**Background**

An integrator of robot cells for machine shops needs a seventh-axis ground rail. It must reach out over a truck aisle, carry a robot toward the machine on the far side, shift it sideways, and withdraw to leave the aisle free. Each rail is fitted to one customer's floor and robot. Volume is 20 a year.

**Goals**

- Carry 300 kg, robot and load together, with its centre up to 500 mm above the mounting face.
- Travel at least 2,000 mm outward and 700 mm sideways, at 0.8 m/s.
- Return to a taught position within ±0.5 mm.
- Leave at least 1,600 mm of aisle free when withdrawn, with nothing on its floor.
- Last ten years at two shifts (4,000 h a year) and 30 trips out and back an hour.
- Works cost of about €32,000 without the control cabinet.

**Constraints**

- Envelope over all travel, without the robot: 5,000 mm long, 2,200 mm wide, 2,200 mm high.
- Mass up to 2,500 kg, the limit of the usual site truck.
- Supply 380 V, three phases; 7.5 kW of drive power. The cabinet stands apart.
- The robot's base has four M16 bolts on a 320 mm square. Other carried machines need spare points for bolts and pins. The robot takes 380 V, 16 A and a signal lead.
- Concrete floor, uneven by up to 15 mm. It may be drilled on both sides of the aisle.
- Indoors, 5 to 40 °C, with dust and oil mist, inside a fence. Electrical equipment to IEC 60204-1.
- The maker is a general machine builder. It cuts, folds, saws, welds, turns, mills, grinds and paints, and buys castings, forgings, extrusions, mouldings, gears, guides and drives from regular suppliers.

# The design

**What the aisle asks**

The robot must stand about a metre out over a floor that carries nothing. On the ground rails I expect 700 kg of carriage, riser and beam, 570 kg of platform and cross track, a 230 kg trolley and the 300 kg load. The last three, 1,100 kg, hang 1.39 m ahead of the carriage: 1,100 × 9.81 × 1.39 = 15 kN·m. That moment sizes the rails, riser and beam.

**Two stages, landing on the far side**

A fixed bridge would block the aisle. A single sliding boom could clear it, but parked it needs 1.39 m of boom, 1.14 m of nose and 0.37 m of carriage and buffer behind the aisle. With 1.6 m of aisle and a 0.47 m outer support, that makes 4.97 m of the 5 m allowed. Two stacked stages of 1,200 and 1,100 mm fit on a 2,000 mm track.

Left free, the outer end would sag by an estimated 3.8 mm, still to be tested, and swing at each stop. A leg rolling on the floor would follow its 15 mm of unevenness. So two outriggers carry 110 mm rollers that land on posts beyond the aisle. The post heads slope at 3.5° and begin 180 × sin 3.5° = 11.0 mm below the landing point, so a sagging roller still runs on. The posts stand 480 mm either side of the centre, so the rollers pass beside the upper beam when the platform withdraws.

**Rails under the overhang**

Axis 1 runs on two size 45 roller rails with six blocks. Two of the three rows stand toward the overhang. The beam's own overhang raises the moment to about 17 kN·m, and the outer rows are 470 mm apart. With the trolley at one side adding 1 kN, the worst block carries about 17 / 0.47 / 2 + 18 / 6 + 1 = 22 kN before the posts help. Rated at 116 kN, with a load factor of 1.5, it lasts (116 / 33)^(10/3) × 100 km, or over 6,000 km. Ten years ask 2.4 m × 30 × 40,000 h = 2,880 km. Preload isn't in that sum yet; there is room for 6 kN of it a block, to be checked against the maker's figures. Axis 2 carries less and has size 35 ball rails with four blocks.

**Straight seats on welded frames**

At 20 a year a cast bed would not repay its pattern. Both tracks are S235 box tubes, 200 × 100 × 5, with square cross tubes. With the trolley fully to the rear, one upper rail carries 12 kN about 1.05 m beyond the riser's pads: 12.6 kN·m on some 140,000 mm³, or 90 MPa. Over 30 × 40,000 = 1.2 million trips weld fatigue governs; it must be worked out at the pads before release. A 10 mm wall would add about 150 kg over four tubes and use up over half of the mass reserve.

Flat bars under rails and racks are welded on. Each frame is then stress-relieved, straightened to 0.3 mm and ground by 0.5 mm. The long frames exceed our mills, so the shoulders that locate rails and racks are welded strips, ground together with the seats.

**One drive, three times**

A screw of 40 mm diameter and 20 mm lead would have to turn at 2,400 rpm for 0.8 m/s, but over 1.9 m it is limited to about 1,400. With 40 mm lead it would need 1,200, close to that limit. Module 4 helical racks have no such limit. All axes share one 25-tooth pinion, 20:1 planetary reducer, milled motor plate and mesh adjuster, which keeps the cost down.

One turn gives 333.3 mm, so 3,000 rpm gives 833 mm/s. At 92 % efficiency, 9.55 N·m becomes 9.55 × 20 × 0.92 / 0.053 = 3.3 kN. Axis 1 needs 1,800 kg × 1.3 m/s² = 2.3 kN. Axis 2 needs 1,100 × 1.3 = 1.43 kN plus friction, and its 1.5 kW servo gives 1.65 kN, so the controller holds axes 1 and 2 together to 1.3 m/s². The trolley, at 530 kg, has force to spare; it takes the 3 kW servo of axis 1, so one spare serves both.

Servo 1 stands upright in the riser and reaches up between the beam's tubes. Hand holes in the riser's end walls give access to its clamp screws and mesh.

**The cross trolley**

A third pair of profile rails would be the easy choice; whether wheels cost less is still to be priced. Four 92 mm steel wheels run in channels bent from 8 mm S355. Four eccentric counter-rollers hold them down, and four rollers grip a central bar. Flanges and bar are ground after welding. Wheels and rollers are 42CrMo4 on 6205 bearings.

The deck has eight ground pads, each with an M16 thread and a dowel hole. Four of the threads make the robot's 320 mm square; the others are the spare points.

**Stopping**

Each 16 N·m brake holds 16 × 20 / 0.053 = 6.0 kN at the rack. From 0.8 m/s axis 1 needs 96 mm, plus 40 mm while the brake closes; with the rotor's inertia I estimate 150 mm. Its limit switch trips 160 mm before the end. Those 10 mm to spare rest on an estimate, and when both brakes drop, axis 2 pushes the stage on with up to 6.0 kN. That longer stop has to be calculated and the trip point moved to suit. Polyurethane buffers stand behind that.

**Leads and oil**

Three energy chains link the stages, with bend radii of 200 and 175 mm. Their lids open, so a lead can be changed without threading it. Chain 2 passes 13 mm under the cross beams, so it is bought without camber. Power and signal leads run on to two outlets on the trolley. Separate earth leads bond every stage.

One timed pump feeds ten rail blocks and a felt gear on each rack. Trays with closed ends catch the oil.

**Building and servicing**

The ground frame is levelled on studs and jack bolts and anchored. Then come rails, rack, carriage, drive 1, riser, beam and platform. The cross track follows, and the trolley rolls in from one end before the stops close it. The posts are slid under the rollers, raised on their nuts until they bear, and anchored. The hood lifts off without disturbing the leads.

**Check against the brief**

- Payload: to be tested with 300 kg at full reach and both ends of the cross travel.
- Travel: met, 2,300 and 800 mm.
- Speed: met, 833 mm/s at rated motor speed.
- Repeatability: to be tested. From 5 to 40 °C the steel between mid-track and robot grows by 1.97 × 0.012 × 35 = 0.8 mm, so a position taught cold can miss; the controller needs a temperature correction, not provided yet.
- Free aisle: met, 1,830 mm.
- Life: met on paper for the axis 1 rails, if preload adds no more than 6 kN; not shown for the beam's welds; to be tested for the axis 2 rails, wheels, rollers, drives, racks and chains.
- Envelope: met, 4,383 × 1,904 × 1,950 mm.
- Mass: met. The declared figure is 2,000 kg, but my estimates add up to 615 + 110 + 700 + 570 + 230 = 2,225 kg. The first machine must be weighed and the declaration corrected if need be.
- Supply and power: met, 380 V and 3 + 1.5 + 3 = 7.5 kW.
- Robot's bolts and spare points: met.
- Robot's supply: outlets met, the power outlet rated 30 A; the heating of its 2.5 mm² lead at 16 A, bundled in the chains, is to be tested.
- Uneven floor: met; feet and posts can go down 34 mm before their nuts touch the plates.
- 5 to 40 °C, dust, oil mist and IEC 60204-1: to be tested.
- Cost: not costed; parts and hours must be set against €32,000 first. The shared drive and the absence of patterns serve it.

Weak spots that stay open: straightening long frames to 0.3 mm must be proved on the first one; the rollers land from a sagging position, and the shock is yet to be calculated; and racks and gaps lie open, so the rail runs only inside its fence.

design.py (build123d, millimetres) builds the pieces and their assembly, and ends with product, the parts list, where each made piece names the folder of its shop programs. Its other words: bodies: what moves as one, the first standing still; joins: how the copies of a body hold; joints: a tree, each at 0 in the pose drawn; loops: pins that close a linkage; couples: gears, screws, belts and cables; cables: drawn only; order: each copy with the way it comes from, and how far; show: about six seconds of the product at work; stands: false if it is held, hung or bolted down; mounted: what a wall, door or bench holds; carries: the load of its use; yearly: how many are made in a year; spec: the ratings, loads, sizes and flows of such a product; drives: what moves each axis; tools: tool points with their payload. Part 1 of 4:

FILE: design.py
"""Telescoping seventh-axis ground rail: two stacked rack-driven stages along X and a trolley across them."""

import math

from build123d import *


# Threads, holes and allowances
PITCH = {6: 1, 8: 1.25, 10: 1.5, 12: 1.75, 16: 2, 20: 2.5, 24: 3}  # ISO metric coarse
CLEAR = {6: 6.6, 8: 9, 10: 11, 12: 13.5, 16: 17.5, 20: 22}  # ISO 273 medium
WIDE = {6: 7.5, 10: 12.5, 20: 25}  # across bends and weldments
CAP_HEAD = {6: (10, 5), 8: (13, 6), 10: (16, 8), 12: (18, 10), 16: (24, 14)}  # ISO 4762: head, key
FLATS = {6: 10, 10: 16, 12: 18, 16: 24, 20: 30, 24: 36}
GLAND_PITCH, SWITCH_PITCH = 1.5, 1
WELD_BUSH = {6: (14, 10), 8: (18, 12), 10: (22, 15)}  # diameter, length: welded flush into tube walls too thin to tap
RUN_OUT, DRILL_POINT = 3, 118  # pitches drilled past a blind thread; point angle
GRIND = 0.5  # comes off seats and running faces after welding and straightening; ground, as the long weldments are larger than mill and router
DATUM_STRIP = (8 - GRIND, 6)
SEAT_ROOM = 5  # a local seat is this much wider than what stands on it
BEND = 1.5  # inside radius, in thicknesses
DOWEL, DATUM_PIN_OUT = 10, 11  # the blocks on each rear rail are pushed against two pins that stand out this far
CORNER, CLIP = 20, 15  # radius in cut windows; clipped corners of plates

# Feet
FLOOR_PLATE, FLOOR_PLATE_Y = (480, 170, 20), 555  # a hammer drill passes the side covers to all four anchors
ANCHOR_INSET = 25  # M16 resin anchors
FOOT_ROWS = (-750, 0, 750)
FOOT, FOOT_Y, FOOT_Z = (270, 220, 30), 440, 75
STUD_X, STUD_Y, STUD_L = 65, 505, 200
JACK_L = 170
RIB, RIB_X = (120, 135, 15), 120
GUSSET_TOE = 15

# Ground track
TRACK_L, END_T = 2000, 20
TUBE = (TRACK_L - 4 * END_T, 100, 200, 5)  # length, width, height, wall
FRAME_Y, FRAME_Z = 370, FOOT_Z + FOOT[2]
CAP_HOLES = [(y, z) for y in (-30, 30) for z in (30, 180)]
TIE = (100, 100, 4)
FRAME_TIES, FRAME_TIE_Z = (-750, -375, 0, 375, 750), 185
RAIL_L = 1950
FRAME_SEAT = (RAIL_L, 90, 20 - GRIND)  # its two full-length welds lie over the webs of the tube
SEAT1_Z = FRAME_Z + TUBE[2] + FRAME_SEAT[2]
SIDE_Y = FRAME_Y + TUBE[1] / 2
COVER_T, COVER_L = 3, 1956
COVER_LINE = [(SIDE_Y + COVER_T / 2, 258), (SIDE_Y + COVER_T / 2, 322), (449, 322), (449, 487), (427, 509), (290, 509)]
COVER_SCREWS, COVER_SCREW_Z = (-940, -470, 0, 470, 940), 280
TRACK_END = [(200, 290), (300, 170), (320, 105), (423, 105), (452, 220), (452, 510), (437, 525)]  # half outline
BUFFER, BUFFER_STUD = (63, 63), (12, 42)  # met 7 to 10 past the ends of a stroke
TRACK_BUFFER = (FRAME_Y, 424)
LEAD_HOLE, LEAD_HOLE_Z = 20, 160
GROMMET_RIM, GROMMET_BARB = 2, 0.8
LEAD_GROMMET = (15, LEAD_HOLE, 26)  # bore, hole, rim

# Profile rails: DIN 645 sizes 45 (on rollers) and 35 (on balls), long flanged blocks
RAIL45 = dict(w=45, h=38, waist=33, pitch=52.5, holes=37, hole=14, head=20, sink=17, top=60, gap=8, wide=120, body=86, flange=22, long=188, steel=140, bolts=(80, 100), thread=12)
RAIL35 = dict(w=34, h=29, waist=25, pitch=80, holes=24, hole=9, head=14, sink=12, top=48, gap=7.5, wide=100, body=68, flange=18, long=138, steel=106, bolts=(62, 82), thread=10)
RAIL_CAP_T = 3

# Rack and pinion: module 4, helical, 1000 in three turns
MODULE, TEETH, FELT_TEETH, PRESSURE_ANGLE, BACKLASH = 4, 25, 18, 20, 0.1
TOOTH_PITCH = 1000 / (3 * TEETH)
HELIX = math.acos(math.pi * MODULE / TOOTH_PITCH)
FLANK = math.atan(math.tan(math.radians(PRESSURE_ANGLE)) / math.cos(HELIX))
PINION_R, FELT_R = (teeth * TOOTH_PITCH / math.tau for teeth in (TEETH, FELT_TEETH))
PINION_W, PINION_HUB, PINION_DROP = 43, (90, 20), 113.5  # drop: from the reducer's flange to the middle of the teeth
SLEEVE = (40, 65, 40)
FELT_W, FELT_AXLE, FELT_AT = 30, 12, (-112, PINION_R - FELT_R)
FELT_PORT_Z, FELT_STUD = 26, (32, 56)  # from the middle of the teeth: oil port; start and length of the thread
LONG_RACK, SHORT_RACK = 1920, 1080
RACK_H, RACK_BACK, RACK_HOLE_PITCH, RACK_HOLE_Y, RACK_SINK = 39, 35, 125, 23, 9
RACK_SEAT, RACK_SEAT_Y = (40, 20 - GRIND), 28  # from the pitch line

# Central oiling: one pump feeds the three felt gears and the ten blocks
DISTRIBUTOR, DISTRIBUTOR_HOLES, OUTLETS = (80, 50, 20), ((-30, -14), (30, 14)), (-15, 0, 15)
DISTRIBUTOR1_X, DISTRIBUTOR2_X, OIL_HOLE_Y, FELT_FEED_X = 248, 470, 180, -175
OIL_FITTING, OIL_THREAD = (10, 16.7), (6, 5)  # across, length
RACK_TRAY = (-105, 6, 14)  # edges from the pitch line, height

# Drive unit, the same on all axes: the rack lies on its +y side
MOTOR_PLATE = (300, 150, 24)
SLOT_GRID, SLOT_TRAVEL, SLOT_HEAD, SLOT_SINK = (240, 90), 6, 25, 11
DRIVE_WINDOW, DRIVE_WINDOW_Y, UNMESH = (170, 160), -5, 10
RATIO = 20
REDUCER_FRAME, REDUCER_D, REDUCER_L, REDUCER_FLANGE, REDUCER_ADAPTER = 142, 138, 178, 20, 38
REDUCER_PILOT, REDUCER_CIRCLE, REDUCER_SHAFT = (130, 15), 165, 112  # 142 frame
REDUCER_SEAMS = (50, 88)
SERVO_FRAME, SERVO_FLANGE, SERVO_NOTCH = 130, 12, 22
SERVO_PILOT, SERVO_CIRCLE, SERVO_SHAFT = (110, 5), 145, (24, 55)  # 130 frame
SHORT_STATOR, LONG_STATOR, SERVO_HEAD, ROTOR_D = 82, 195, 85, 80
SOCKET_BOX, SOCKET_FACE = (58, 45, 60), -20
POWER_PLUG, ENCODER_PLUG, PLUG_L, PLUG_GRIP = (80, 23), (108, 17), 50, 10  # x on the servo, thread: M23 and M17 circular plugs
ADJUSTER, ADJUSTER_HOLES, ADJUSTER_Z, ADJUSTER_GAP, ADJUSTER_BOLT = (70, 30, 30), ((-23, 0), (23, 0)), 12, 35, 70

# Carriage and riser
RISER_X, STROKE1 = -580, 1200
BLOCKS1 = (-255, -60, 215)  # two of the three rows stand toward the overhang
CARRIAGE, CARRIAGE_Z = (580, 864, 30 - 2 * GRIND), SEAT1_Z + RAIL45["top"]
CARRIAGE_EAR, STRIKER, STRIKER_HOLES = (40, 140), (80, 60, 40), ((-20, 0), (20, 0))  # they meet the track's buffers
RISER_Z = CARRIAGE_Z + CARRIAGE[2]
RISER_FOOT, RISER_FOOT_Y = (580, 90, 20 - GRIND), 250
RISER_BOLTS, RISER_BOLT_Y = (-255, -85, 85, 255), 274
RISER_H, RISER_T, RISER_L, RISER_W, RISER_END_W = 300, 15, 380, 470, 500
RISER_GUSSET = (57, 125)  # reach at foot and head
RISER_HOLES, RISER_HOLE_Z = (-120, -40, 40, 120), 595
RISER_SLOT, RISER_SLOT_X = (78, 34), -100  # cable way behind the chain
HAND_HOLE = (0, 125, 340, 170)  # in both end walls, to the clamp screws and the mesh adjuster of drive 1
HAND_COVER, HAND_COVER_GRID = (400, 200, 2), (370, 140)
WALL_Z = RISER_Z + RISER_FOOT[2]
RISER_TOP, RISER_WINDOW = (700, 520, 25 - GRIND), (360, 210)

# Upper beam
BEAM_X, BEAM_Y = -1210, 220
BEAM_PAD, BEAM_PAD_Y, BEAM_PAD_Z = (670, 140, 40 - GRIND), 185, WALL_Z + RISER_H + RISER_TOP[2]
BEAM_BOLTS, BEAM_BOLT_Y = (-315, -185, -60, 60, 185, 315), 140
BEAM_Z = BEAM_PAD_Z + BEAM_PAD[2]
BEAM_SIDE = BEAM_Y + TUBE[1] / 2
BEAM_TIES, BEAM_TIE_Z = (-2060, -1570, -980, -330), 885
RAIL2_Y, RACK2_Y = 205, -297
BEAM_REAR_SEAT, BEAM_FRONT_SEAT, FRONT_SEAT_Y = (RAIL_L, 60, 30 - GRIND), (RAIL_L, 110, 30 - GRIND), -235
SEAT2_Z = BEAM_Z + TUBE[2] + BEAM_REAR_SEAT[2]
BEAM_TAIL, TAIL_BUFFER = [(130, 930), (170, 890), (170, BEAM_Z), (270, BEAM_Z), (270, 1000), (200, 1148), (185, 1163)], (150, 1118)
BEAM_NOSE, NOSE_BUFFER = [(130, 930), (170, 890), (170, BEAM_Z), (270, BEAM_Z), (270, 1060), (250, 1080)], (90, 1045)
TRAY_T, TRAY_Z = 2, 975
TRAY_LINE = [(-272, 994), (-272, TRAY_Z + 1), (-414, TRAY_Z + 1), (-414, 1012)]
TRAY_RIBS, TRAY_RIB_T = (-2160, -1750, -1330, -1110, -690, -275), 6
TRAY_RIB = [(0, -50), (20, -50), (155, -12), (155, 14), (146, 14), (146, 0), (0, 0)]

# Platform, about its middle
PLATFORM_X, STROKE2 = -1970, 1100
BLOCKS2 = (-85, 200)
BLOCK_PAD, BLOCK_PAD_Y, BLOCK_PAD_Z = (130, 120, 20 - GRIND), -8, SEAT2_Z + RAIL35["top"]
PLATFORM_T, PLATFORM_Z = 40, BLOCK_PAD_Z + BLOCK_PAD[2]
PLATFORM_TOP = PLATFORM_Z + PLATFORM_T
PLATFORM_SEAT, FOOT_SEAT_W = PLATFORM_TOP - GRIND, (104, 130)  # ground parallel to the block pads, for drive 2 and the cross track
PLATFORM_NOSE, PLATFORM_Y = -505, 520
PLATFORM = [(PLATFORM_NOSE, -PLATFORM_Y), (705, -PLATFORM_Y), (725, -500), (725, -235), (567, -235), (567, 270), (-180, 270), (-240, PLATFORM_Y), (PLATFORM_NOSE, PLATFORM_Y),
            (PLATFORM_NOSE, 300), (-555, 250), (-555, -250), (PLATFORM_NOSE, -300)]
PLATFORM_WINDOWS = [(-325, 0, 300, 250), (160, 0, 460, 250), (130, -365, 480, 170), (-300, -355, 240, 130)]
DRIVE2_X = 566
STOP_LUG, STOP_LUG_X = (60, 80, 30), -132
OUTRIGGER_Y, OUTRIGGER_TIP, OUTRIGGER_HEEL, OUTRIGGER_CAP_T = 480, -1122, -250, 15
UPPER_OUTRIGGER = (PLATFORM_NOSE - OUTRIGGER_TIP, 80, 40, 3)
LOWER_OUTRIGGER = (OUTRIGGER_HEEL - OUTRIGGER_TIP, 80, 60, 5)
OUTRIGGER_Z = PLATFORM_Z - LOWER_OUTRIGGER[2]
CAP_T, TUBE_PLUG_T, TUBE_PLUG_L = 5, 3, 15

# Wheels and rollers, each on two 6205 bearings
BEARING, INNER_RING = (25, 52, 15), 33.6
WHEEL_W, WHEEL_LIP, WHEEL_LIP_D = 40, 4, 45
SUPPORT_D, WHEEL_D, GUIDE_D = 110, 92, 64
BORE_GROOVE, SHAFT_GROOVE = (55, 2.15), (23.9, 1.3)  # DIN 472 52 and DIN 471 25
END_FLOAT, FIT, EDGE = 0.2, 0.02, 1
JOURNAL_D, BEARING_SEAT = BEARING[0] - 0.015, BEARING[1] - 0.025  # g6 in the ring that stands, N6 round the one that turns
COLLAR_D, COLLAR_L, JOURNAL_L = 32, 58, 35
SPIGOT_D, SPIGOT_L, STUB_THREAD, STUB_L, RELIEF = 20, 9, 16, 40, 4.15
TOMMY_D = 8.5
THROW = 1  # of an eccentric axle, which is turned until its roller presses with 1 kN and then locked; drawn at mid-travel
ROLLER_X, ROLLER_Z = -3050, 977
FORK_PLATE, FORK_WINDOW, FORK_GRID = (120, 80, 12), (68, 46), (99, 28)
FORK_CHEEK, FORK_GAP = (120, 87, 12), 56
AXLE_HEAD, AXLE_THREAD, AXLE_L = (35, 8), 20, 112
SHIM = (25, 35, 0.5)  # DIN 988, picked to suit the welded fork
SPACER_L = FORK_GAP / 2 - BEARING[2] - SHIM[2]

# Posts
POST, POST_X = (100, 100, 5), -3095
POST_FLOOR_PLATE, POST_BASE, POST_BASE_Z = (465, 220, 20), (390, 200, 25), 72
POST_GRID, POST_STUD_L = (304, 140), 190
RAMP, RAMP_SLOPE, RAMP_X = (255, 120, 30), 3.5, 48
POST_Z = POST_BASE_Z + POST_BASE[2]
POST_L = ROLLER_Z - (SUPPORT_D / 2 + RAMP[2]) / math.cos(math.radians(RAMP_SLOPE)) - POST_Z
POST_FIN, POST_KNEE, POST_TOE = (185, 690, 10), (110, 145, 10), 25

# Cross track
CROSS_L, CROSS_X, STROKE3 = 1800, 325, 800
CROSS_FOOT, CROSS_BOLTS = (340, 60, 30 - GRIND), (-118, -84)
CROSS_Z = PLATFORM_SEAT + CROSS_FOOT[2]
CROSS_BEAM = (CROSS_L - 2 * CAP_T, 120, 140, 4)
CROSS_GAP = 2 * CROSS_X - CROSS_BEAM[1]
CROSS_TIE, CROSS_TIES = (CROSS_GAP, 70, 70, 4), (-450, 0, 450)
END_TIE = (CROSS_GAP, 25, 70)
CROSS_GUSSET = (95, 130, 10)
BEARER, BEARER_X = (CROSS_L - 2 * CAP_T, 80, 60, 4), 310
C_RAIL = (CROSS_L, 110, 65, 8)
TRACK_T, TRACK_W = C_RAIL[3] - 0.4, 45  # the channels are welded on last, cramped to a ground jig; both flanges are then ground inside, with the guide bar and the rack seat
C_RAIL_HALF = [((C_RAIL[3] - C_RAIL[1]) / 2, z) for z in (C_RAIL[2], C_RAIL[3] / 2)]
C_RAIL_Z = CROSS_Z + CROSS_BEAM[2] + BEARER[2]
GUIDE_BAR, GUIDE_FLANKS = (CROSS_L, 30, 60), (30 - 2 * GRIND, 45)  # bright-drawn bar; width and height where it is ground
STOP_PLATE, STOP_X, STOP_HOLES, STOP_BUFFER_Z = (204, 70, 40), 230, ((-19, 37), (19, 37)), 175
SMALL_BUFFER, SMALL_BUFFER_STUD = (50, 50), (10, 14)
SEAT3_Z = CROSS_Z + CROSS_TIE[2] + RACK_SEAT[1]

# Trolley
TROLLEY_L, TROLLEY_W, TROLLEY_Z, DECK_Z = 880, 468, 1312, 1540
BUMPER = (510, 15, 50)
TROLLEY_SIDE = (TROLLEY_L - 2 * BUMPER[1], DECK_Z - TROLLEY_Z, 12)
TROLLEY_FLOOR = (TROLLEY_W - 2 * TROLLEY_SIDE[2], TROLLEY_SIDE[0], 15)
DRIVE3_Z = SEAT3_Z + RACK_H / 2 + PINION_DROP - MOTOR_PLATE[2]
FLOOR_TOP = DRIVE3_Z + GRIND  # the seat of drive 3 is ground in after welding, and the axle holes are reamed from it
FLOOR_Z = FLOOR_TOP - TROLLEY_FLOOR[2]
FLOOR_WINDOW = (35, 140, 270, 190)
DRIVE3, RACK3_Y = (85, -190), -125
WHEEL_Y, WHEEL_Z = 390, C_RAIL_Z + TRACK_T + WHEEL_D / 2
COUNTER_Y, COUNTER_Z = 305, C_RAIL_Z + C_RAIL[1] - TRACK_T - GUIDE_D / 2  # counter-rollers under the top flanges hold the wheels down
GUIDE_GRID = (GUIDE_FLANKS[0] + GUIDE_D, 770)
WEB_T, WEBS = 6, (12, 270)
DECK_T, DECK = 20, [(230, 5), (230, 115), (371, 115), (371, 425)]
DECK_PAD, DECK_PADS = (100, 80, 20 - GRIND), [(x, y) for x in (-316, 316) for y in (165, 375)]
DECK_PAD_HOLES = (-20, 20)  # M16 through pad and deck, and dowel, for the carried machine
BASE_GRID, BASE_Y = (320, 320), 215  # four more pads take a robot's base
DECK_RIB = (28, 85, 10)
PAYLOAD = 300  # kg
HOOD_T, HOOD_L, HOOD_TOP, HOOD_HEM, HOOD_CHAMFER, HOOD_APRON = 2, 440, 1950, 1377, (58, 70), 194
HOOD_LEDGE = (300, 12, 6)  # the hood stands with it on the end bar, and with its back panel on the trolley's sides
HOOD_GRIP, HOOD_GRIP_Z, HOOD_GRIP_DEPTH = (110, 36), 1600, 22
HOOD_SHIM = (7, 13, 0.5)  # DIN 988, picked to fill the gap under each side screw
HOOD_X = (TROLLEY_W + HOOD_T) / 2 + HOOD_SHIM[2]
HOOD_HALF = [(HOOD_X, HOOD_HEM), (HOOD_X, HOOD_TOP - HOOD_T / 2 - HOOD_CHAMFER[1]), (HOOD_X - HOOD_CHAMFER[0], HOOD_TOP - HOOD_T / 2)]
HOOD_Y = (HOOD_L - TROLLEY_L) / 2
VENT, VENT_GRID, VENT_ROWS, VENT_Z = (130, 15), (174, 27.5), 9, 1771
APRON_SCREWS, APRON_SCREW_Z = (-156, 0, 156), 1338
HOOD_SCREWS, HOOD_SCREW_Z = (-400, -40), 1505
AXLE_NOTCH = 40
GROMMET, GROMMET_AT = (46, 54, 62), (-97, 1590)
LEAD_PLATE, LEAD_NOTCH = (90, 95, 5), 70  # the leads stay on the trolley when the hood is lifted

# Energy chains: the moving end lies 2 r above the fixed one
LARGE_CHAIN = dict(pitch=105, h=80, w=160, r=200)
SMALL_CHAIN = dict(pitch=91, h=64, w=124, r=175)
CHEEK_T, CHAIN_PLAY, CHAIN_PIN, CHAIN_BAR, CHAIN_FLOOR, CHAIN_LIFT, CHAIN_SCREW_Y = 6, 0.3, 20, (20, 4), 8, 1, 35
COMB_TOOTH, COMB_PITCH = (18, 6, 4), 10  # the cables are tied to a comb at each end
CHAIN1_Y, CHAIN2_Y, CHAIN3_X = -575, -610, -524
CHAIN1, CHAIN2, CHAIN3 = (16, -135, -715), (17, -1290, -1735), (14, -130, -160)  # links, fixed end, moving end
TROUGH_T, TROUGH_LIP = 3, (17, 23)
TROUGH1, TROUGH2, TROUGH3 = (-580, 927, 190, 139), (-2170, -1000, 158, 142), (-900, 20, 158, 162)  # from, to, width, height
TROUGH1_Z, TROUGH2_Z, TROUGH3_Z = 242, 733, 1228
TROUGH_LEAD = (-200, 305)
BRACKET_T, BRACKET_W, BRACKET_HOLES = 6, 140, (-40, 40)
TROUGH_BRACKETS, TROUGH_BRACKET, TROUGH_BRACKET_Z = (-510, 510), (250, 70), 198  # reach, drop
BRACKET_GUSSET, BRACKET_GUSSET_X = (180, 60, 6), 63
TOW_ARM, TOW_ARM_Z = (425, 83), TROUGH1_Z + TROUGH_T + 2 * LARGE_CHAIN["r"] - CHAIN_LIFT
HANGERS, HANGER_T, HANGER_W, HANGER, HANGER_HOLES, HANGER_Z = (-2110, -1020), 8, 120, (420, -142), (-44, 44), 845
TOW_ANGLE, TOW_ANGLE_W, TOW_ANGLE_HOLES = (155, -48), 66, (-18, 18)
TOW_ANGLE_X, TOW_ANGLE_Z, TOW_SCREW_Z = CHAIN2[2] - SMALL_CHAIN["pitch"] / 2, TROUGH2_Z + TROUGH_T + 2 * SMALL_CHAIN["r"] - CHAIN_LIFT, 1118
TROUGH_ARM, TROUGH_ARMS = (260, 45, 45, 5), (-700, -60)
TROUGH_ARM_X = -CROSS_X - (CROSS_BEAM[1] + TROUGH_ARM[0]) / 2
SHELF_Z, SHELF = 1559, [(-612, -235), (-440, -235), (-300, -150), (-240, 5), (-240, 105), (-440, 105), (-612, -60)]
SHELF_POST, SHELF_Y, SHELF_HOLES = (100, 190, 15), 55, [(y, z) for y in (-30, 30) for z in (1400, 1510)]
SHELF_GUSSET = (170, 80, 6)
PACKER = (100, 40, 15)
SERVICE_PANEL, SERVICE_PANEL_AT, SERVICE_SOCKETS = (80, 75, 6), (-560, -55), {"Power": 20, "Signal": -20}  # outlets for the carried machine, behind chain 3

# Limit switches and connector panel
SWITCH_D, SWITCH_L, SWITCH_RISE, SWITCH_GAP, SWITCH_OUT = 12, 60, 30, 2, 25
SWITCH_BRACKET, SWITCH_BRACKET_W, SWITCH_BRACKET_T, SWITCH_HOLES = (40, 90), 50, 5, (-60, -78)
TAPPED_PAD, PAD_EDGE = (70, 40, 10), 12
DOG, DOG_HOLES, DOG_TRAVEL = (210, 56, 6), ((-40, 18), (40, 18)), 20  # a flag covers its switch from the trip point until the buffers have closed; its screws pass beside it
SLOW_DOWN = (160, 120, 120)  # trip point before each end of the three strokes; from 800 mm/s the brakes need 150, 110 and 85, with 50 ms to close
SWITCH1_Y, SWITCH3_X = -140, -135
SWITCH_REACH = TAPPED_PAD[2] + SWITCH_OUT  # from the wall of its tie
SWITCH1_X, SWITCH2_X, SWITCH3_Y = FRAME_TIES[-1] - TIE[0] / 2 - SWITCH_REACH, BEAM_TIES[-1] - TIE[0] / 2 - SWITCH_REACH, CROSS_TIES[-1] + CROSS_TIE[1] / 2 + SWITCH_REACH
DOGS1_X = (-SWITCH1_X - RISER_X - SLOW_DOWN[0] + DOG[0] / 2, SWITCH1_X - RISER_X - STROKE1 + SLOW_DOWN[0] - DOG[0] / 2)
DOG2_X = SWITCH2_X - PLATFORM_X - STROKE2 + SLOW_DOWN[1] - DOG[0] / 2
DOG3_Y = SWITCH3_Y - STROKE3 / 2 + SLOW_DOWN[2] - DOG[0] / 2
FLAG_PACKER = (110, 20, 35)
SWITCH1_Z, SWITCH2_Z, SWITCH3_Z = (z - DOG[2] - SWITCH_GAP - SWITCH_RISE for z in (CARRIAGE_Z, PLATFORM_Z, FLOOR_Z - FLAG_PACKER[2]))
PANEL_T, PANEL_W, PANEL, PANEL_X = 6, 170, (65, -124), -555
SOCKET_THREAD = {"Power": 25, "Encoder": 20, "Signal": 20, "Switch": 16}
SOCKET_REAR, SOCKET_TAIL = 10, 35
PANEL_EARTHS, FRAME_EARTH = [(x, PAD_EDGE - PANEL[0]) for x in (70, 15)], (-250, 212)
RISER_EARTHS, PLATFORM_EARTHS, TROLLEY_EARTH = ((-265, -249), (-295, -249)), ((150, -495), (-484, 130)), (-90, -97)
LUG_WASHER = (6.4, 12, 1.6)  # ISO 7089; it lifts the lug's sleeve off the plate
RING_TERMINAL_HOLE = 6.4  # hole in the ring
RING_TERMINAL_B = 12  # ring's outer diameter
RING_TERMINAL_T = 1  # ring thickness
RING_TERMINAL_F = 13  # from the stud's axis to the sleeve
RING_TERMINAL_H = 13.5  # sleeve length
RING_TERMINAL_BARREL = 5.6  # barrel's outer diameter; its bore is BARREL - 2 T
RING_TERMINAL_BARRELL = 6.2  # barrel length
RING_TERMINAL_SLEEVE = 6.7  # sleeve diameter before crimping
SADDLE, SADDLE_WALL = (16, 46, 33), 3
DECK_SADDLES = [*((x, -200, PLATFORM_SEAT, 90) for x in (86, 10, -38)), *((x, y, PLATFORM_TOP, 0) for x, y in ((460, -110), (-120, -80), (-120, -128), (-120, 76)))]
OIL_RUN_Y = 260
CARRIAGE_SADDLES = [(x, side * OIL_RUN_Y) for x in (-60, 180) for side in (-1, 1)]
SOCKETS = {"Power": [(y, 40) for y in (63, -63, -21, 21)], "Encoder": [(y, 77) for y in (54, -54, -18)], "Signal": [(18, 77)], "Switch": [(26 * (2.5 - k), 110) for k in range(6)]}
RISER_RUN_Y, BEAM_RUN_Z, DECK_RUN_Z = -82, 860, PLATFORM_TOP + 15
CABLE_D = {"Power": 14, "Encoder": 9, "Signal": 9, "Switch": 5, "Earth": 5, "Oil": 4}
LANES = {  # what lies side by side in each chain; Power 4 and Signal 1 serve the carried machine
    1: ["Power 2", "Encoder 2", "Power 3", "Encoder 3", "Power 4", "Signal 1", "Switch 6", "Switch 5", "Earth 1", "Switch 4", "Switch 3", "Encoder 1", "Power 1"],
    2: ["Earth 2", "Switch 5", "Switch 6", "Signal 1", "Power 4", "Encoder 3", "Power 3", "Oil 2", "Encoder 2", "Power 2"],
    3: ["Signal 1", "Power 4", "Encoder 3", "Power 3", "Oil 3", "Earth 3"],
}


# Features
ON, UNDER = (Align.CENTER, Align.CENTER, Align.MIN), (Align.CENTER, Align.CENTER, Align.MAX)
UP, DOWN, LEFT, RIGHT, FRONT, BACK = (0, 0, 1), (0, 0, -1), (-1, 0, 0), (1, 0, 0), (0, -1, 0), (0, 1, 0)


def grid(dx, dy, x=0, y=0):
    return [(x + a * dx / 2, y + b * dy / 2) for a in (-1, 1) for b in (-1, 1)]


def bolt_circle(d):
    return grid(d / math.sqrt(2), d / math.sqrt(2))


def both_halves(half, z=0):
    return [(u, v - z) for u, v in half] + [(-u, v - z) for u, v in reversed(half)]


def level(points, z):
    return [(x, y, z) for x, y in points]


def facing(points, way=UP):
    return [Location(Plane(point, z_dir=way)) for point in points]


def flat(x=0, y=0, z=0, turn=0):
    return Location((x, y, z), (0, 0, turn))


def upright(x, y, z, turn, t):
    """Stands a plate of thickness t on its x axis, which points along turn."""
    return flat(x, y, z, turn) * Rot(90, 0, 0) * Pos(0, 0, -t / 2)


def holes(points, d, depth, out=UP):
    with Locations(*facing(points, out)):
        Cylinder(d / 2, depth, align=UNDER, mode=Mode.SUBTRACT)


def through(points, d, t):
    holes(level(points, t), d, t)


def blind_threads(points, d, depth, out=UP):
    core, drilled = (d - PITCH[d]) / 2, depth + RUN_OUT * PITCH[d]
    holes(points, d, depth, out)
    holes(points, 2 * core, drilled, out)
    with Locations(*[at * Pos(0, 0, -drilled) * Rot(180, 0, 0) for at in facing(points, out)]):
        Cone(core, 0, core / math.tan(math.radians(DRILL_POINT / 2)), align=ON, mode=Mode.SUBTRACT)


def outline(points, plane=Plane.XY):
    with BuildSketch(plane) as sketch:
        Polygon(*points, align=None)
    return sketch.sketch


def window(x, y, length, width, t, r=CORNER, at=Location()):
    with BuildSketch(at) as sketch:
        with Locations((x, y)):
            RectangleRounded(length, width, r)
    extrude(sketch.sketch, t, mode=Mode.SUBTRACT)


def rounds(*steps, mode=Mode.ADD):
    """Cylinders on the z axis: diameter, from, to."""
    for d, z0, z1 in steps:
        with Locations((0, 0, z0)):
            Cylinder(d / 2, z1 - z0, align=ON, mode=mode)


def hexagon(flats, z0, z1, mode=Mode.ADD):
    with BuildSketch(Plane.XY.offset(z0)) as sketch:
        RegularPolygon(flats / 2, 6, major_radius=False)
    extrude(sketch.sketch, z1 - z0, mode=mode)


def box_tube(length, w, h, wall):
    """EN 10219 hollow section along x, lying on z = 0."""
    with BuildSketch(Plane.YZ) as sketch:
        with Locations((0, h / 2)):
            RectangleRounded(w, h, 2 * wall)
            RectangleRounded(w - 2 * wall, h - 2 * wall, wall, mode=Mode.SUBTRACT)
    extrude(sketch.sketch, length / 2, both=True)


def folded(line, t, length):
    """Bent sheet along x, about its middle line in y and z."""
    points = [Vector(*p) for p in line]
    normals = [Vector(a.Y - b.Y, b.X - a.X).normalized() for a, b in zip(points, points[1:])]
    mitres = [normals[0], *((a + b) / (1 + a.dot(b)) for a, b in zip(normals, normals[1:])), normals[-1]]
    left, right = ([p + m * side * t / 2 for p, m in zip(points, mitres)] for side in (1, -1))
    with BuildSketch(Plane.YZ) as sketch:
        Polygon(*right, *reversed(left), align=None)
        for k in range(1, len(points) - 1):
            inner, outer = (left, right) if normals[k - 1].cross(normals[k]).Z > 0 else (right, left)
            fillet(sketch.vertices().sort_by_distance(inner[k])[0], BEND * t)
            fillet(sketch.vertices().sort_by_distance(outer[k])[0], BEND * t + t)
    extrude(sketch.sketch, length / 2, both=True)


def angle_line(reach, drop, t):
    """A bracket on the wall y = 0, whose shelf has its top at z = 0 and reaches toward -y."""
    return [(-t / 2, -drop), (-t / 2, -t / 2), (-reach, -t / 2)]


def trough_line(trough):
    y, top = (trough[2] - TROUGH_T) / 2, trough[3]
    return both_halves([(-y - TROUGH_LIP[0], top), (-y, top - TROUGH_LIP[1]), (-y, TROUGH_T / 2)])


def gusset(reach, rise, t, toe=GUSSET_TOE, snipe=0):
    heel = [(0, snipe), (snipe, 0)] if snipe else [(0, 0)]
    extrude(outline([*heel, (reach, 0), (reach, toe), (toe, rise), (0, rise)]), t)


def end_cap(w, h, t, corner):
    extrude(outline(both_halves([(w / 2 - corner, 0), (w / 2, corner), (w / 2, h - corner), (w / 2 - corner, h)])), t)


def clipped_plate(length, width, t):
    extrude(outline(both_halves([(length / 2 - CLIP, 0), (length / 2, CLIP), (length / 2, width - CLIP), (length / 2 - CLIP, width)], width / 2)), t)


def seat_bar(length, width, t, shoulder):
    """A bar that is ground down to t, but for the land of its datum strip, between two values of y."""
    Box(length, width, t, align=ON)
    with Locations((0, sum(shoulder) / 2, t)):
        Box(length, shoulder[1] - shoulder[0], GRIND, align=ON)


def sunk_seats(seats, t):
    for (x0, y0), (x1, y1) in seats:
        with Locations(((x0 + x1) / 2, (y0 + y1) / 2, t)):
            Box(x1 - x0, y1 - y0, GRIND, align=UNDER, mode=Mode.SUBTRACT)


def rail_holes(rail, y=0):
    return [(rail["pitch"] * (k - (rail["holes"] - 1) / 2), y) for k in range(rail["holes"])]


def rack_holes(length, y, x=0):
    count = length // RACK_HOLE_PITCH + 1
    return [(x + RACK_HOLE_PITCH * (k - (count - 1) / 2), y) for k in range(count)]


def rack_pins(length, y, x=0):
    return [(x + side * (length // RACK_HOLE_PITCH - 1) * RACK_HOLE_PITCH / 2, y) for side in (-1, 1)]


def datum_pins(rail, along, y):
    return [(x, y - (rail["wide"] + DOWEL) / 2) for x in (along[0], along[-1])]


def oil_port(rail, side):
    """In the side of a block's end cap."""
    return ((rail["long"] + rail["steel"]) / 4, side * (rail["body"] / 2 - 1), (rail["h"] + rail["top"]) / 2)


def block_holes(rail, along, y):
    return [p for x in along for side in (-1, 1) for p in grid(*rail["bolts"], x, side * y)]


def moved(at, points):
    return [tuple((at * Pos(*p)).position)[:len(p)] for p in points]


MESH_ADJUSTER = flat(0, -MOTOR_PLATE[1] / 2 - ADJUSTER_GAP)
SQUARE_ADJUSTERS = [flat(-CROSS_X - CROSS_FOOT[0] / 2 - ADJUSTER_GAP, side * RAIL2_Y, 0, -90) for side in (-1, 1)]
DRIVE_SEAT = (MOTOR_PLATE[0] / 2 + SEAT_ROOM, MESH_ADJUSTER.position.Y - ADJUSTER[1] / 2 - SEAT_ROOM, MOTOR_PLATE[1] / 2 + SEAT_ROOM)  # half length, from y, to y
RAIL45_SHOULDER, RAIL35_SHOULDER = (RAIL45["w"] / 2, FRAME_SEAT[1] / 2), (RAIL35["w"] / 2, BEAM_REAR_SEAT[1] / 2)
RACK_SHOULDER = (RACK_BACK - RACK_SEAT_Y, RACK_SEAT[0] / 2)
FRONT_SHOULDER = (RACK2_Y + RACK_BACK - FRONT_SEAT_Y, -RAIL2_Y - RAIL35["w"] / 2 - FRONT_SEAT_Y)  # between rack and rail


def drive_seat(at, t):
    """Window and threads for a motor plate, its adjuster and the felt gear."""
    window(0, DRIVE_WINDOW_Y, *DRIVE_WINDOW, t, at=at)
    through(moved(at, grid(*SLOT_GRID)), 12, t)
    through(moved(at, [FELT_AT]), FELT_AXLE, t)
    through(moved(at * MESH_ADJUSTER, ADJUSTER_HOLES), 8, t)


def weld_bush(d):
    outside, length = WELD_BUSH[d]
    with BuildPart() as bush:
        rounds((outside, -length, 0))
        holes([(0, 0, 0)], d, length)
    return bush.part


def make_weld_bush_m6():
    return weld_bush(6)


def make_weld_bush_m8():
    return weld_bush(8)


def make_weld_bush_m10():
    return weld_bush(10)


# Ground track
FLOOR_STUDS = both_halves([(STUD_X, STUD_Y)], FLOOR_PLATE_Y)


def make_floor_plate():
    length, width, t = FLOOR_PLATE
    with BuildPart() as plate:
        Box(*FLOOR_PLATE, align=ON)
        through(FLOOR_STUDS, 20, t)
        through(grid(length - 2 * ANCHOR_INSET, width - 2 * ANCHOR_INSET), CLEAR[16], t)
    return plate.part


def make_foot_plate():
    with BuildPart() as plate:
        clipped_plate(*FOOT)
        through([(-STUD_X, STUD_Y - FOOT_Y), (STUD_X, STUD_Y - FOOT_Y)], WIDE[20], FOOT[2])
        through([(0, STUD_Y - FOOT_Y)], 24, FOOT[2])
    return plate.part


def make_foot_rib():
    with BuildPart() as rib:
        gusset(*RIB, snipe=GUSSET_TOE)
    return rib.part


def make_frame_tube():
    _, w, h, wall = TUBE
    with BuildPart() as tube:
        box_tube(*TUBE)
        holes(level(rail_holes(RAIL45)[1:-1], h), CLEAR[12], wall)  # run-out for the seat's taps
        holes([(x, w / 2, COVER_SCREW_Z - FRAME_Z) for x in COVER_SCREWS], WELD_BUSH[6][0], wall, BACK)
        holes([(x + dx, w / 2, TROUGH_BRACKET_Z - FRAME_Z) for x in TROUGH_BRACKETS for dx in BRACKET_HOLES], WELD_BUSH[10][0], wall, BACK)
        holes([(0, w / 2, LEAD_HOLE_Z - FRAME_Z)], LEAD_HOLE, w, BACK)
    return tube.part


def make_tube_cap():
    with BuildPart() as cap:
        end_cap(TUBE[1], TUBE[2], END_T, TUBE[3])
        through(CAP_HOLES, 12, END_T)
    return cap.part


def make_frame_tie():
    with BuildPart() as tie:
        box_tube(2 * FRAME_Y - TUBE[1], *TIE)
        through([(0, 0)], CLEAR[6], TIE[2])  # vent
    return tie.part


def make_frame_rail_seat():
    with BuildPart() as seat:
        seat_bar(*FRAME_SEAT, RAIL45_SHOULDER)
        through(rail_holes(RAIL45), 12, FRAME_SEAT[2])
    return seat.part


def datum_strip(length):
    """Its ground flank is y = 0."""
    with BuildPart() as strip:
        Box(length, *DATUM_STRIP, align=(Align.CENTER, Align.MIN, Align.MIN))
    return strip.part


def make_long_datum_strip():
    return datum_strip(LONG_RACK)


def make_short_datum_strip():
    return datum_strip(SHORT_RACK)


def rack_seat(length, rack, x=0):
    with BuildPart() as seat:
        seat_bar(length, *RACK_SEAT, RACK_SHOULDER)
        through(rack_holes(rack, RACK_HOLE_Y - RACK_SEAT_Y, x), 8, RACK_SEAT[1])
        through(rack_pins(rack, RACK_HOLE_Y - RACK_SEAT_Y, x), DOWEL, RACK_SEAT[1])
    return seat.part


def make_frame_rack_seat():
    return rack_seat(LONG_RACK, LONG_RACK)


RACK_TRAY_LINE = [(RACK_TRAY[0], RACK_TRAY[2]), (RACK_TRAY[0], TRAY_T / 2), (RACK_TRAY[1], TRAY_T / 2), (RACK_TRAY[1], RACK_TRAY[2])]


def rack_tray(length):
    with BuildPart() as tray:
        folded(RACK_TRAY_LINE, TRAY_T, length)
    return tray.part


def tray_end(line):
    """Closes a tray up to its lower lip."""
    with BuildPart() as end:
        end_cap(abs(line[0][0] - line[-1][0]) + TRAY_T, line[0][1] - line[1][1] + TRAY_T / 2, TRAY_T, TRAY_T / 2)
    return end.part


def make_ground_tray():
    return rack_tray(LONG_RACK)


def make_rack_tray_end():
    return tray_end(RACK_TRAY_LINE)


def end_plate(half, tube_y, tube_z, buffer):
    screws = [(side * tube_y + y, z) for side in (-1, 1) for y, z in CAP_HOLES]
    with BuildPart() as plate:
        extrude(outline(both_halves(half, tube_z)), END_T)
        through(both_halves([buffer], tube_z), CLEAR[12], END_T)
        with Locations(*level(screws, END_T)):
            CounterSinkHole(CLEAR[12] / 2, 27 / 2, counter_sink_angle=90)  # ISO 10642 M12
    return plate.part


def make_track_end_plate():
    return end_plate(TRACK_END, FRAME_Y, FRAME_Z, TRACK_BUFFER)


def make_side_cover():
    with BuildPart() as cover:
        folded(COVER_LINE, COVER_T, COVER_L)
        holes([(x, SIDE_Y + COVER_T, COVER_SCREW_Z) for x in COVER_SCREWS], WIDE[6], COVER_T, BACK)
    return cover.part


# Carriage and riser
STRIKERS = grid(CARRIAGE[0] + CARRIAGE_EAR[0] - STRIKER[0], 2 * FRAME_Y, -CARRIAGE_EAR[0] / 2)
STRIKER_SCREWS = [p for at in STRIKERS for p in moved(flat(*at), STRIKER_HOLES)]


def make_striker():
    with BuildPart() as block:
        Box(*STRIKER, align=ON)
        through(STRIKER_HOLES, CLEAR[16], STRIKER[2])
    return block.part


def make_carriage_plate():
    t = CARRIAGE[2]
    with BuildPart() as plate:
        Box(*CARRIAGE, align=ON)
        with Locations(*grid(CARRIAGE[0] + CARRIAGE_EAR[0], CARRIAGE[1] - CARRIAGE_EAR[1])[:2]):
            Box(*CARRIAGE_EAR, t, align=ON)
        through(STRIKER_SCREWS, 16, t)
        drive_seat(flat(), t)
        through(block_holes(RAIL45, BLOCKS1, FRAME_Y), CLEAR[12], t)
        through([(x, side * RISER_BOLT_Y) for x in RISER_BOLTS for side in (-1, 1)], 16, t)
        through([(0, -RISER_BOLT_Y), (0, RISER_BOLT_Y), *datum_pins(RAIL45, BLOCKS1, FRAME_Y)], DOWEL, t)
        through([(FELT_FEED_X, FELT_AT[1]), *((DISTRIBUTOR1_X + x, side * OIL_HOLE_Y) for x in OUTLETS for side in (-1, 1))], CLEAR[8], t)  # oil tubes
        through([p for x in DOGS1_X for p in moved(flat(x, SWITCH1_Y), DOG_HOLES)], 6, t)
        through(moved(flat(DISTRIBUTOR1_X), DISTRIBUTOR_HOLES), 8, t)
    return plate.part


def make_riser_foot():
    y = RISER_BOLT_Y - RISER_FOOT_Y
    with BuildPart() as foot:
        Box(*RISER_FOOT, align=ON)
        through([(x, y) for x in RISER_BOLTS], CLEAR[16], RISER_FOOT[2])
        through([(0, y)], DOWEL, RISER_FOOT[2])
    return foot.part


CHAIN1_TOP = TOW_ARM_Z + CHAIN_LIFT + LARGE_CHAIN["h"] / 2


def make_riser_side_wall():
    with BuildPart() as wall:
        with BuildSketch():
            Rectangle(RISER_L, RISER_H, align=(Align.CENTER, Align.MIN))
            with Locations((RISER_SLOT_X, CHAIN1_TOP - WALL_Z)):
                SlotOverall(*RISER_SLOT, mode=Mode.SUBTRACT)
        extrude(amount=RISER_T)
        through([(x, RISER_HOLE_Z - WALL_Z) for x in RISER_HOLES], 10, RISER_T)
    return wall.part


def make_riser_end_wall():
    with BuildPart() as wall:
        Box(RISER_END_W, RISER_H, RISER_T, align=(Align.CENTER, Align.MIN, Align.MIN))
        window(*HAND_HOLE, RISER_T, r=2 * CORNER)
        through(grid(*HAND_COVER_GRID, *HAND_HOLE[:2]), 6, RISER_T)
    return wall.part


def make_hand_hole_cover():
    length, height, t = HAND_COVER
    with BuildPart() as cover:
        with BuildSketch():
            RectangleRounded(length, height, CORNER)
        extrude(amount=t)
        through(grid(*HAND_COVER_GRID), WIDE[6], t)
    return cover.part


def make_riser_gusset():
    with BuildPart() as rib:
        extrude(outline([(0, 0), (RISER_GUSSET[0], 0), (RISER_GUSSET[1], RISER_H), (0, RISER_H)]), RISER_T)
    return rib.part


def make_riser_top_plate():
    t = RISER_TOP[2]
    with BuildPart() as plate:
        clipped_plate(*RISER_TOP)
        window(0, 0, *RISER_WINDOW, t)
        through([(x, side * BEAM_BOLT_Y) for x in BEAM_BOLTS for side in (-1, 1)], 16, t)
        through([(0, -BEAM_BOLT_Y), (0, BEAM_BOLT_Y)], DOWEL, t)
        through(RISER_EARTHS, 6, t)
    return plate.part


# Upper beam
def make_beam_pad():
    y = BEAM_BOLT_Y - BEAM_PAD_Y
    with BuildPart() as pad:
        clipped_plate(*BEAM_PAD)
        through([(x, y) for x in BEAM_BOLTS], CLEAR[16], BEAM_PAD[2])
        through([(0, y)], DOWEL, BEAM_PAD[2])
    return pad.part


def make_beam_front_tube():
    _, w, h, wall = TUBE
    with BuildPart() as tube:
        box_tube(*TUBE)
        holes(level(rail_holes(RAIL35, BEAM_Y - RAIL2_Y), h), CLEAR[8], wall)  # run-out for the seat's taps
        holes([(x + dx - BEAM_X, -w / 2, HANGER_Z - BEAM_Z) for x in HANGERS for dx in HANGER_HOLES], WELD_BUSH[10][0], wall, FRONT)
        through([(0, 0)], CLEAR[6], wall)  # vent
    return tube.part


def make_beam_rear_tube():
    with BuildPart() as tube:
        box_tube(*TUBE)
        holes(level(rail_holes(RAIL35, RAIL2_Y - BEAM_Y), TUBE[2]), CLEAR[8], TUBE[3])
        through([(0, 0)], CLEAR[6], TUBE[3])  # vent
    return tube.part


def make_beam_tie():
    with BuildPart() as tie:
        box_tube(2 * BEAM_Y - TUBE[1], *TIE)
        through([(0, 0)], CLEAR[6], TIE[2])  # vent
    return tie.part


def make_beam_front_seat():
    with BuildPart() as seat:
        seat_bar(*BEAM_FRONT_SEAT, FRONT_SHOULDER)
        through(rack_pins(LONG_RACK, RACK2_Y + RACK_HOLE_Y - FRONT_SEAT_Y), DOWEL, BEAM_FRONT_SEAT[2])
        through(rail_holes(RAIL35, -RAIL2_Y - FRONT_SEAT_Y) + rack_holes(LONG_RACK, RACK2_Y + RACK_HOLE_Y - FRONT_SEAT_Y), 8, BEAM_FRONT_SEAT[2])
    return seat.part


def make_beam_rear_seat():
    with BuildPart() as seat:
        seat_bar(*BEAM_REAR_SEAT, RAIL35_SHOULDER)
        through(rail_holes(RAIL35), 8, BEAM_REAR_SEAT[2])
    return seat.part


def make_beam_tail_plate():
    return end_plate(BEAM_TAIL, BEAM_Y, BEAM_Z, TAIL_BUFFER)


def make_beam_nose_plate():
    return end_plate(BEAM_NOSE, BEAM_Y, BEAM_Z, NOSE_BUFFER)


def make_drip_tray():
    with BuildPart() as tray:
        folded(TRAY_LINE, TRAY_T, RAIL_L)
    return tray.part


def make_drip_tray_end():
    return tray_end(TRAY_LINE)


def make_tray_rib():
    with BuildPart() as rib:
        extrude(outline(TRAY_RIB), TRAY_RIB_T)
    return rib.part


# Platform
CROSS_SCREWS = [(a * (CROSS_X + x), b * RAIL2_Y) for a in (-1, 1) for b in (-1, 1) for x in CROSS_BOLTS]
DRIVE2_Y = RACK2_Y - PINION_R
PLATFORM_SEATS = [((DRIVE2_X - DRIVE_SEAT[0], -PLATFORM_Y), (max(PLATFORM)[0], -RAIL2_Y - FOOT_SEAT_W[0] / 2)),
                  *(((min(PLATFORM)[0], y - w / 2), (max(PLATFORM)[0], y + w / 2)) for y, w in zip((-RAIL2_Y, RAIL2_Y), FOOT_SEAT_W))]


def make_platform_plate():
    t = PLATFORM_T
    with BuildPart() as plate:
        extrude(outline(PLATFORM), t)
        for opening in PLATFORM_WINDOWS:
            window(*opening, t)
        drive_seat(flat(DRIVE2_X, DRIVE2_Y), t)
        through(block_holes(RAIL35, BLOCKS2, RAIL2_Y) + datum_pins(RAIL35, BLOCKS2, RAIL2_Y), CLEAR[10], t)
        blind_threads(level(moved(flat(DISTRIBUTOR2_X), DISTRIBUTOR_HOLES), t), 8, 14)
        blind_threads(level(PLATFORM_EARTHS, t), 6, 12)
        blind_threads(level(CROSS_SCREWS, t), 16, 25)
        through([p for at in SQUARE_ADJUSTERS for p in moved(at, ADJUSTER_HOLES)], 8, t)
        blind_threads(level(moved(flat(DOG2_X), DOG_HOLES), 0), 6, 12, DOWN)
        blind_threads([(TOW_ANGLE_X - PLATFORM_X + x, -PLATFORM_Y, TOW_SCREW_Z - PLATFORM_Z) for x in TOW_ANGLE_HOLES], 10, 18, FRONT)
        sunk_seats(PLATFORM_SEATS, t)
    return plate.part


def make_block_pad():
    with BuildPart() as pad:
        with Locations((0, BLOCK_PAD_Y)):
            Box(*BLOCK_PAD, align=ON)
        through(datum_pins(RAIL35, [0], 0)[:1], DOWEL, BLOCK_PAD[2])
        through(grid(*RAIL35["bolts"]), CLEAR[10], BLOCK_PAD[2])
    return pad.part


def make_stop_lug():
    with BuildPart() as lug:
        Box(*STOP_LUG, align=ON)
    return lug.part


def make_upper_outrigger():
    _, w, h, wall = UPPER_OUTRIGGER
    with BuildPart() as tube:
        box_tube(*UPPER_OUTRIGGER)
        holes([(0, w / 2, h / 2)], CLEAR[6], wall, BACK)  # vent
    return tube.part


def make_lower_outrigger():
    x = ROLLER_X - PLATFORM_X - (OUTRIGGER_TIP + OUTRIGGER_HEEL) / 2
    with BuildPart() as tube:
        box_tube(*LOWER_OUTRIGGER)
        through(grid(*FORK_GRID, x)[2:], WELD_BUSH[8][0], LOWER_OUTRIGGER[3])
    return tube.part


def make_outrigger_cap():
    with BuildPart() as cap:
        end_cap(LOWER_OUTRIGGER[1], LOWER_OUTRIGGER[2] + UPPER_OUTRIGGER[2], OUTRIGGER_CAP_T, UPPER_OUTRIGGER[3])
        blind_threads([(side * FORK_GRID[1] / 2, 0, OUTRIGGER_CAP_T / 2) for side in (-1, 1)], 8, 12, FRONT)
    return cap.part


def make_fork_plate():
    with BuildPart() as plate:
        Box(*FORK_PLATE, align=ON)
        window(0, 0, *FORK_WINDOW, FORK_PLATE[2], r=3)
        through(grid(*FORK_GRID), CLEAR[8], FORK_PLATE[2])
    return plate.part


def make_fork_cheek():
    w, h, t = FORK_CHEEK
    top = OUTRIGGER_Z - FORK_PLATE[2] - ROLLER_Z
    with BuildPart() as cheek:
        extrude(outline(both_halves([(w / 2 - CORNER, top - h), (w / 2, top - h + CORNER), (w / 2, top)])), t)
        through([(0, 0)], BEARING[0], t)
    return cheek.part


# Wheels and axles
GROOVE_Z = WHEEL_LIP + 2 * BEARING[2] + END_FLOAT


def wheel(d):
    with BuildPart() as rim:
        rounds((d, 0, WHEEL_W))
        rounds((WHEEL_LIP_D, 0, WHEEL_LIP), (BEARING_SEAT, WHEEL_LIP, WHEEL_W), mode=Mode.SUBTRACT)
        ends = rim.edges().filter_by(GeomType.CIRCLE).group_by(Axis.Z)
        chamfer([*ends[-1], ends[0].sort_by(SortBy.RADIUS)[-1]], EDGE)
        rounds((BORE_GROOVE[0], GROOVE_Z, GROOVE_Z + BORE_GROOVE[1]), mode=Mode.SUBTRACT)
    return rim.part


def make_support_roller():
    return wheel(SUPPORT_D)


def make_trolley_wheel():
    return wheel(WHEEL_D)


def make_guide_roller():
    return wheel(GUIDE_D)


def relief_d(thread):
    return thread - 1.5 * PITCH[thread]


STUB_GROOVE_Z = COLLAR_L + 2 * BEARING[2] + END_FLOAT
AXLE_SHANK = FORK_GAP + 2 * FORK_CHEEK[2] - 3

def stub_axle(throw):
    with BuildPart() as axle:
        with Locations((0, -throw)):
            rounds((STUB_THREAD, -STUB_L, -SPIGOT_L - RELIEF), (relief_d(STUB_THREAD), -SPIGOT_L - RELIEF, -SPIGOT_L), (SPIGOT_D - 2 * FIT, -SPIGOT_L, 0))
        rounds((COLLAR_D, 0, COLLAR_L), (JOURNAL_D, COLLAR_L, COLLAR_L + JOURNAL_L))
        chamfer(axle.edges().sort_by(Axis.Z)[0], 1.5 * EDGE)
        chamfer(axle.edges().sort_by(Axis.Z)[-1], EDGE)
        rounds((BEARING[0], STUB_GROOVE_Z, STUB_GROOVE_Z + SHAFT_GROOVE[1]), mode=Mode.SUBTRACT)
        rounds((SHAFT_GROOVE[0], STUB_GROOVE_Z, STUB_GROOVE_Z + SHAFT_GROOVE[1]))
        holes([(COLLAR_D / 2, 0, COLLAR_L / 2)], TOMMY_D, COLLAR_D, RIGHT)  # a bar in it turns the axle and holds it against its nut
    return axle.part


def make_stub_axle():
    return stub_axle(0)


def make_eccentric_axle():
    return stub_axle(THROW)


def make_roller_axle():
    with BuildPart() as axle:
        rounds((AXLE_HEAD[0], -AXLE_HEAD[1], 0), (JOURNAL_D, 0, AXLE_SHANK), (relief_d(AXLE_THREAD), AXLE_SHANK, AXLE_SHANK + RELIEF), (AXLE_THREAD, AXLE_SHANK + RELIEF, AXLE_L))
        chamfer(axle.edges().sort_by(Axis.Z)[-1], 1.5 * EDGE)
        holes([(AXLE_HEAD[0] / 2, 0, -AXLE_HEAD[1] / 2)], AXLE_HEAD[1] / 2, AXLE_HEAD[0], RIGHT)  # for a pin spanner
    return axle.part


def make_roller_spacer():
    with BuildPart() as spacer:
        rounds((COLLAR_D, 0, SPACER_L))
        through([(0, 0)], BEARING[0] + END_FLOAT, SPACER_L)
    return spacer.part


# Posts
def make_post_floor_plate():
    length, width, t = POST_FLOOR_PLATE
    with BuildPart() as plate:
        Box(*POST_FLOOR_PLATE, align=ON)
        through(grid(*POST_GRID), 20, t)
        through(grid(length - 2 * ANCHOR_INSET, width - 2 * ANCHOR_INSET), CLEAR[16], t)
    return plate.part


def make_post_base():
    with BuildPart() as plate:
        clipped_plate(*POST_BASE)
        through(grid(*POST_GRID) + [(ROLLER_X - POST_X, 0)], CLEAR[20], POST_BASE[2])  # the fifth vents the tube
    return plate.part


def make_post_tube():
    with BuildPart() as tube:
        box_tube(POST_L + POST[0], *POST)
        split(bisect_by=Plane.YZ.offset(-POST_L / 2))
        split(bisect_by=Plane((POST_L / 2, 0, 0), z_dir=Vector(1, 0, 0).rotate(Axis.Z, RAMP_SLOPE)), keep=Keep.BOTTOM)
    return tube.part


def make_post_fin():
    with BuildPart() as fin:
        gusset(*POST_FIN, toe=POST_TOE)
    return fin.part


def make_post_knee():
    reach, drop, t = POST_KNEE
    fall = reach * math.tan(math.radians(RAMP_SLOPE))
    with BuildPart() as knee:
        extrude(outline([(0, 0), (0, -drop), (POST_TOE, -drop), (reach, -fall - GUSSET_TOE), (reach, -fall)]), t)
    return knee.part


def make_landing_ramp():
    with BuildPart() as ramp:
        clipped_plate(*RAMP)
    return ramp.part


# Cross track
def make_cross_foot():
    with BuildPart() as foot:
        Box(*CROSS_FOOT, align=ON)
        through([(x, 0) for x in CROSS_BOLTS], CLEAR[16], CROSS_FOOT[2])
    return foot.part


def make_cross_beam():
    with BuildPart() as beam:
        box_tube(*CROSS_BEAM)
        through([(0, 0)], CLEAR[6], CROSS_BEAM[3])  # vent
    return beam.part


def make_cross_beam_cap():
    with BuildPart() as cap:
        end_cap(CROSS_BEAM[1], CROSS_BEAM[2], CAP_T, 2 * CROSS_BEAM[3])
    return cap.part


def make_cross_gusset():
    with BuildPart() as rib:
        gusset(*CROSS_GUSSET, toe=CROSS_GUSSET[2])
    return rib.part


def make_cross_tie():
    with BuildPart() as tie:
        box_tube(*CROSS_TIE)
        through([(0, 0)], CLEAR[6], CROSS_TIE[3])  # vent
        holes([(DRIVE3[0] + PINION_R + RACK_HOLE_Y, 0, CROSS_TIE[2])], CLEAR[12], CROSS_TIE[3])  # run-out for the rack seat's tap
    return tie.part


def make_end_tie():
    t = END_TIE[1]
    with BuildPart() as tie:
        Box(*END_TIE, align=ON)
        holes([(side * STOP_X + x, -t / 2, z) for side in (-1, 1) for x, z in STOP_HOLES], 12, t, FRONT)
    return tie.part


def make_rail_bearer():
    with BuildPart() as tube:
        box_tube(*BEARER)
        holes([(0, BEARER[1] / 2, BEARER[2] / 2)], CLEAR[6], BEARER[3], BACK)  # vent
    return tube.part


def make_bearer_cap():
    with BuildPart() as cap:
        end_cap(BEARER[1], BEARER[2], CAP_T, BEARER[3])
    return cap.part


def bent_channel():
    with BuildPart() as channel:
        folded(both_halves(C_RAIL_HALF), C_RAIL[3], C_RAIL[0])
    return channel.part


def make_wheel_channel():
    length, height, flange, _ = C_RAIL
    with BuildPart() as channel:
        add(bent_channel())
        with Locations((0, 0, flange)):
            Box(length, height - 2 * TRACK_T, TRACK_W, align=UNDER, mode=Mode.SUBTRACT)
    return channel.part


def make_guide_bar():
    length, width, height = GUIDE_BAR
    with BuildPart() as bar:
        Box(length, width, height - GUIDE_FLANKS[1], align=ON)
        Box(length, GUIDE_FLANKS[0], height, align=ON)
    return bar.part


def make_cross_rack_seat():
    return rack_seat(CROSS_L, SHORT_RACK, -RACK3_Y)


def make_cross_tray():
    return rack_tray(SHORT_RACK)


def make_stop_plate():
    h, _, t = STOP_PLATE
    with BuildPart() as plate:
        Box(*STOP_PLATE, align=ON)
        through([(z - h / 2, x) for x, z in STOP_HOLES], CLEAR[12], t)
        through([(STOP_BUFFER_Z - h / 2, 0)], SMALL_BUFFER_STUD[0], t)
    return plate.part


# Trolley
SIDE_AXLES = [(WHEEL_Y, WHEEL_Z), (COUNTER_Y, COUNTER_Z)]
FLOOR_SEATS = [((DRIVE3[0] + DRIVE_SEAT[1], DRIVE3[1] - DRIVE_SEAT[0]), (DRIVE3[0] + DRIVE_SEAT[2], DRIVE3[1] + DRIVE_SEAT[0]))]
PAD_PLACES = [flat(x, y, 0, 180 * (x < 0)) for x, y in DECK_PADS + grid(BASE_GRID[0] - 2 * DECK_PAD_HOLES[0], BASE_GRID[1], 0, BASE_Y)]


def make_trolley_side():
    t = TROLLEY_SIDE[2]
    with BuildPart() as side:
        Box(*TROLLEY_SIDE, align=(Align.CENTER, Align.MIN, Align.MIN))
        through(both_halves(SIDE_AXLES, TROLLEY_Z), SPIGOT_D, t)
        through([(y, HOOD_SCREW_Z - TROLLEY_Z) for y in HOOD_SCREWS], 6, t)
        through([(SHELF_Y + y, z - TROLLEY_Z) for y, z in SHELF_HOLES], 10, t)
    return side.part


def make_trolley_floor():
    t = TROLLEY_FLOOR[2]
    with BuildPart() as floor:
        Box(*TROLLEY_FLOOR, align=ON)
        window(*FLOOR_WINDOW, t)
        drive_seat(flat(*DRIVE3, 0, -90), t)
        through(grid(*GUIDE_GRID), SPIGOT_D, t)
        through([TROLLEY_EARTH], 6, t)
        through([(DRIVE3[0] + FELT_AT[1], DRIVE3[1] - FELT_FEED_X)], CLEAR[8], t)  # oil tube
        sunk_seats(FLOOR_SEATS, t)
    return floor.part


def make_trolley_end_bar():
    t = BUMPER[1]
    with BuildPart() as bar:
        Box(*BUMPER, align=ON)
        holes([(x, -t / 2, APRON_SCREW_Z - TROLLEY_Z) for x in APRON_SCREWS], 6, t, FRONT)
    return bar.part


def make_lead_plate():
    with BuildPart() as plate:
        end_cap(*LEAD_PLATE, LEAD_PLATE[2])
        through([(0, GROMMET_AT[1] - DECK_Z)], GROMMET[1], LEAD_PLATE[2])
    return plate.part


def make_deck_web():
    with BuildPart() as web:
        end_cap(TROLLEY_FLOOR[0], DECK_Z - FLOOR_TOP, WEB_T, GUSSET_TOE)
    return web.part


def make_deck():
    with BuildPart() as deck:
        extrude(outline(both_halves(DECK)), DECK_T)
        for x, d in zip(DECK_PAD_HOLES, (16, CLEAR[10])):
            through([p for at in PAD_PLACES for p in moved(at, [(x, 0)])], d, DECK_T)
    return deck.part
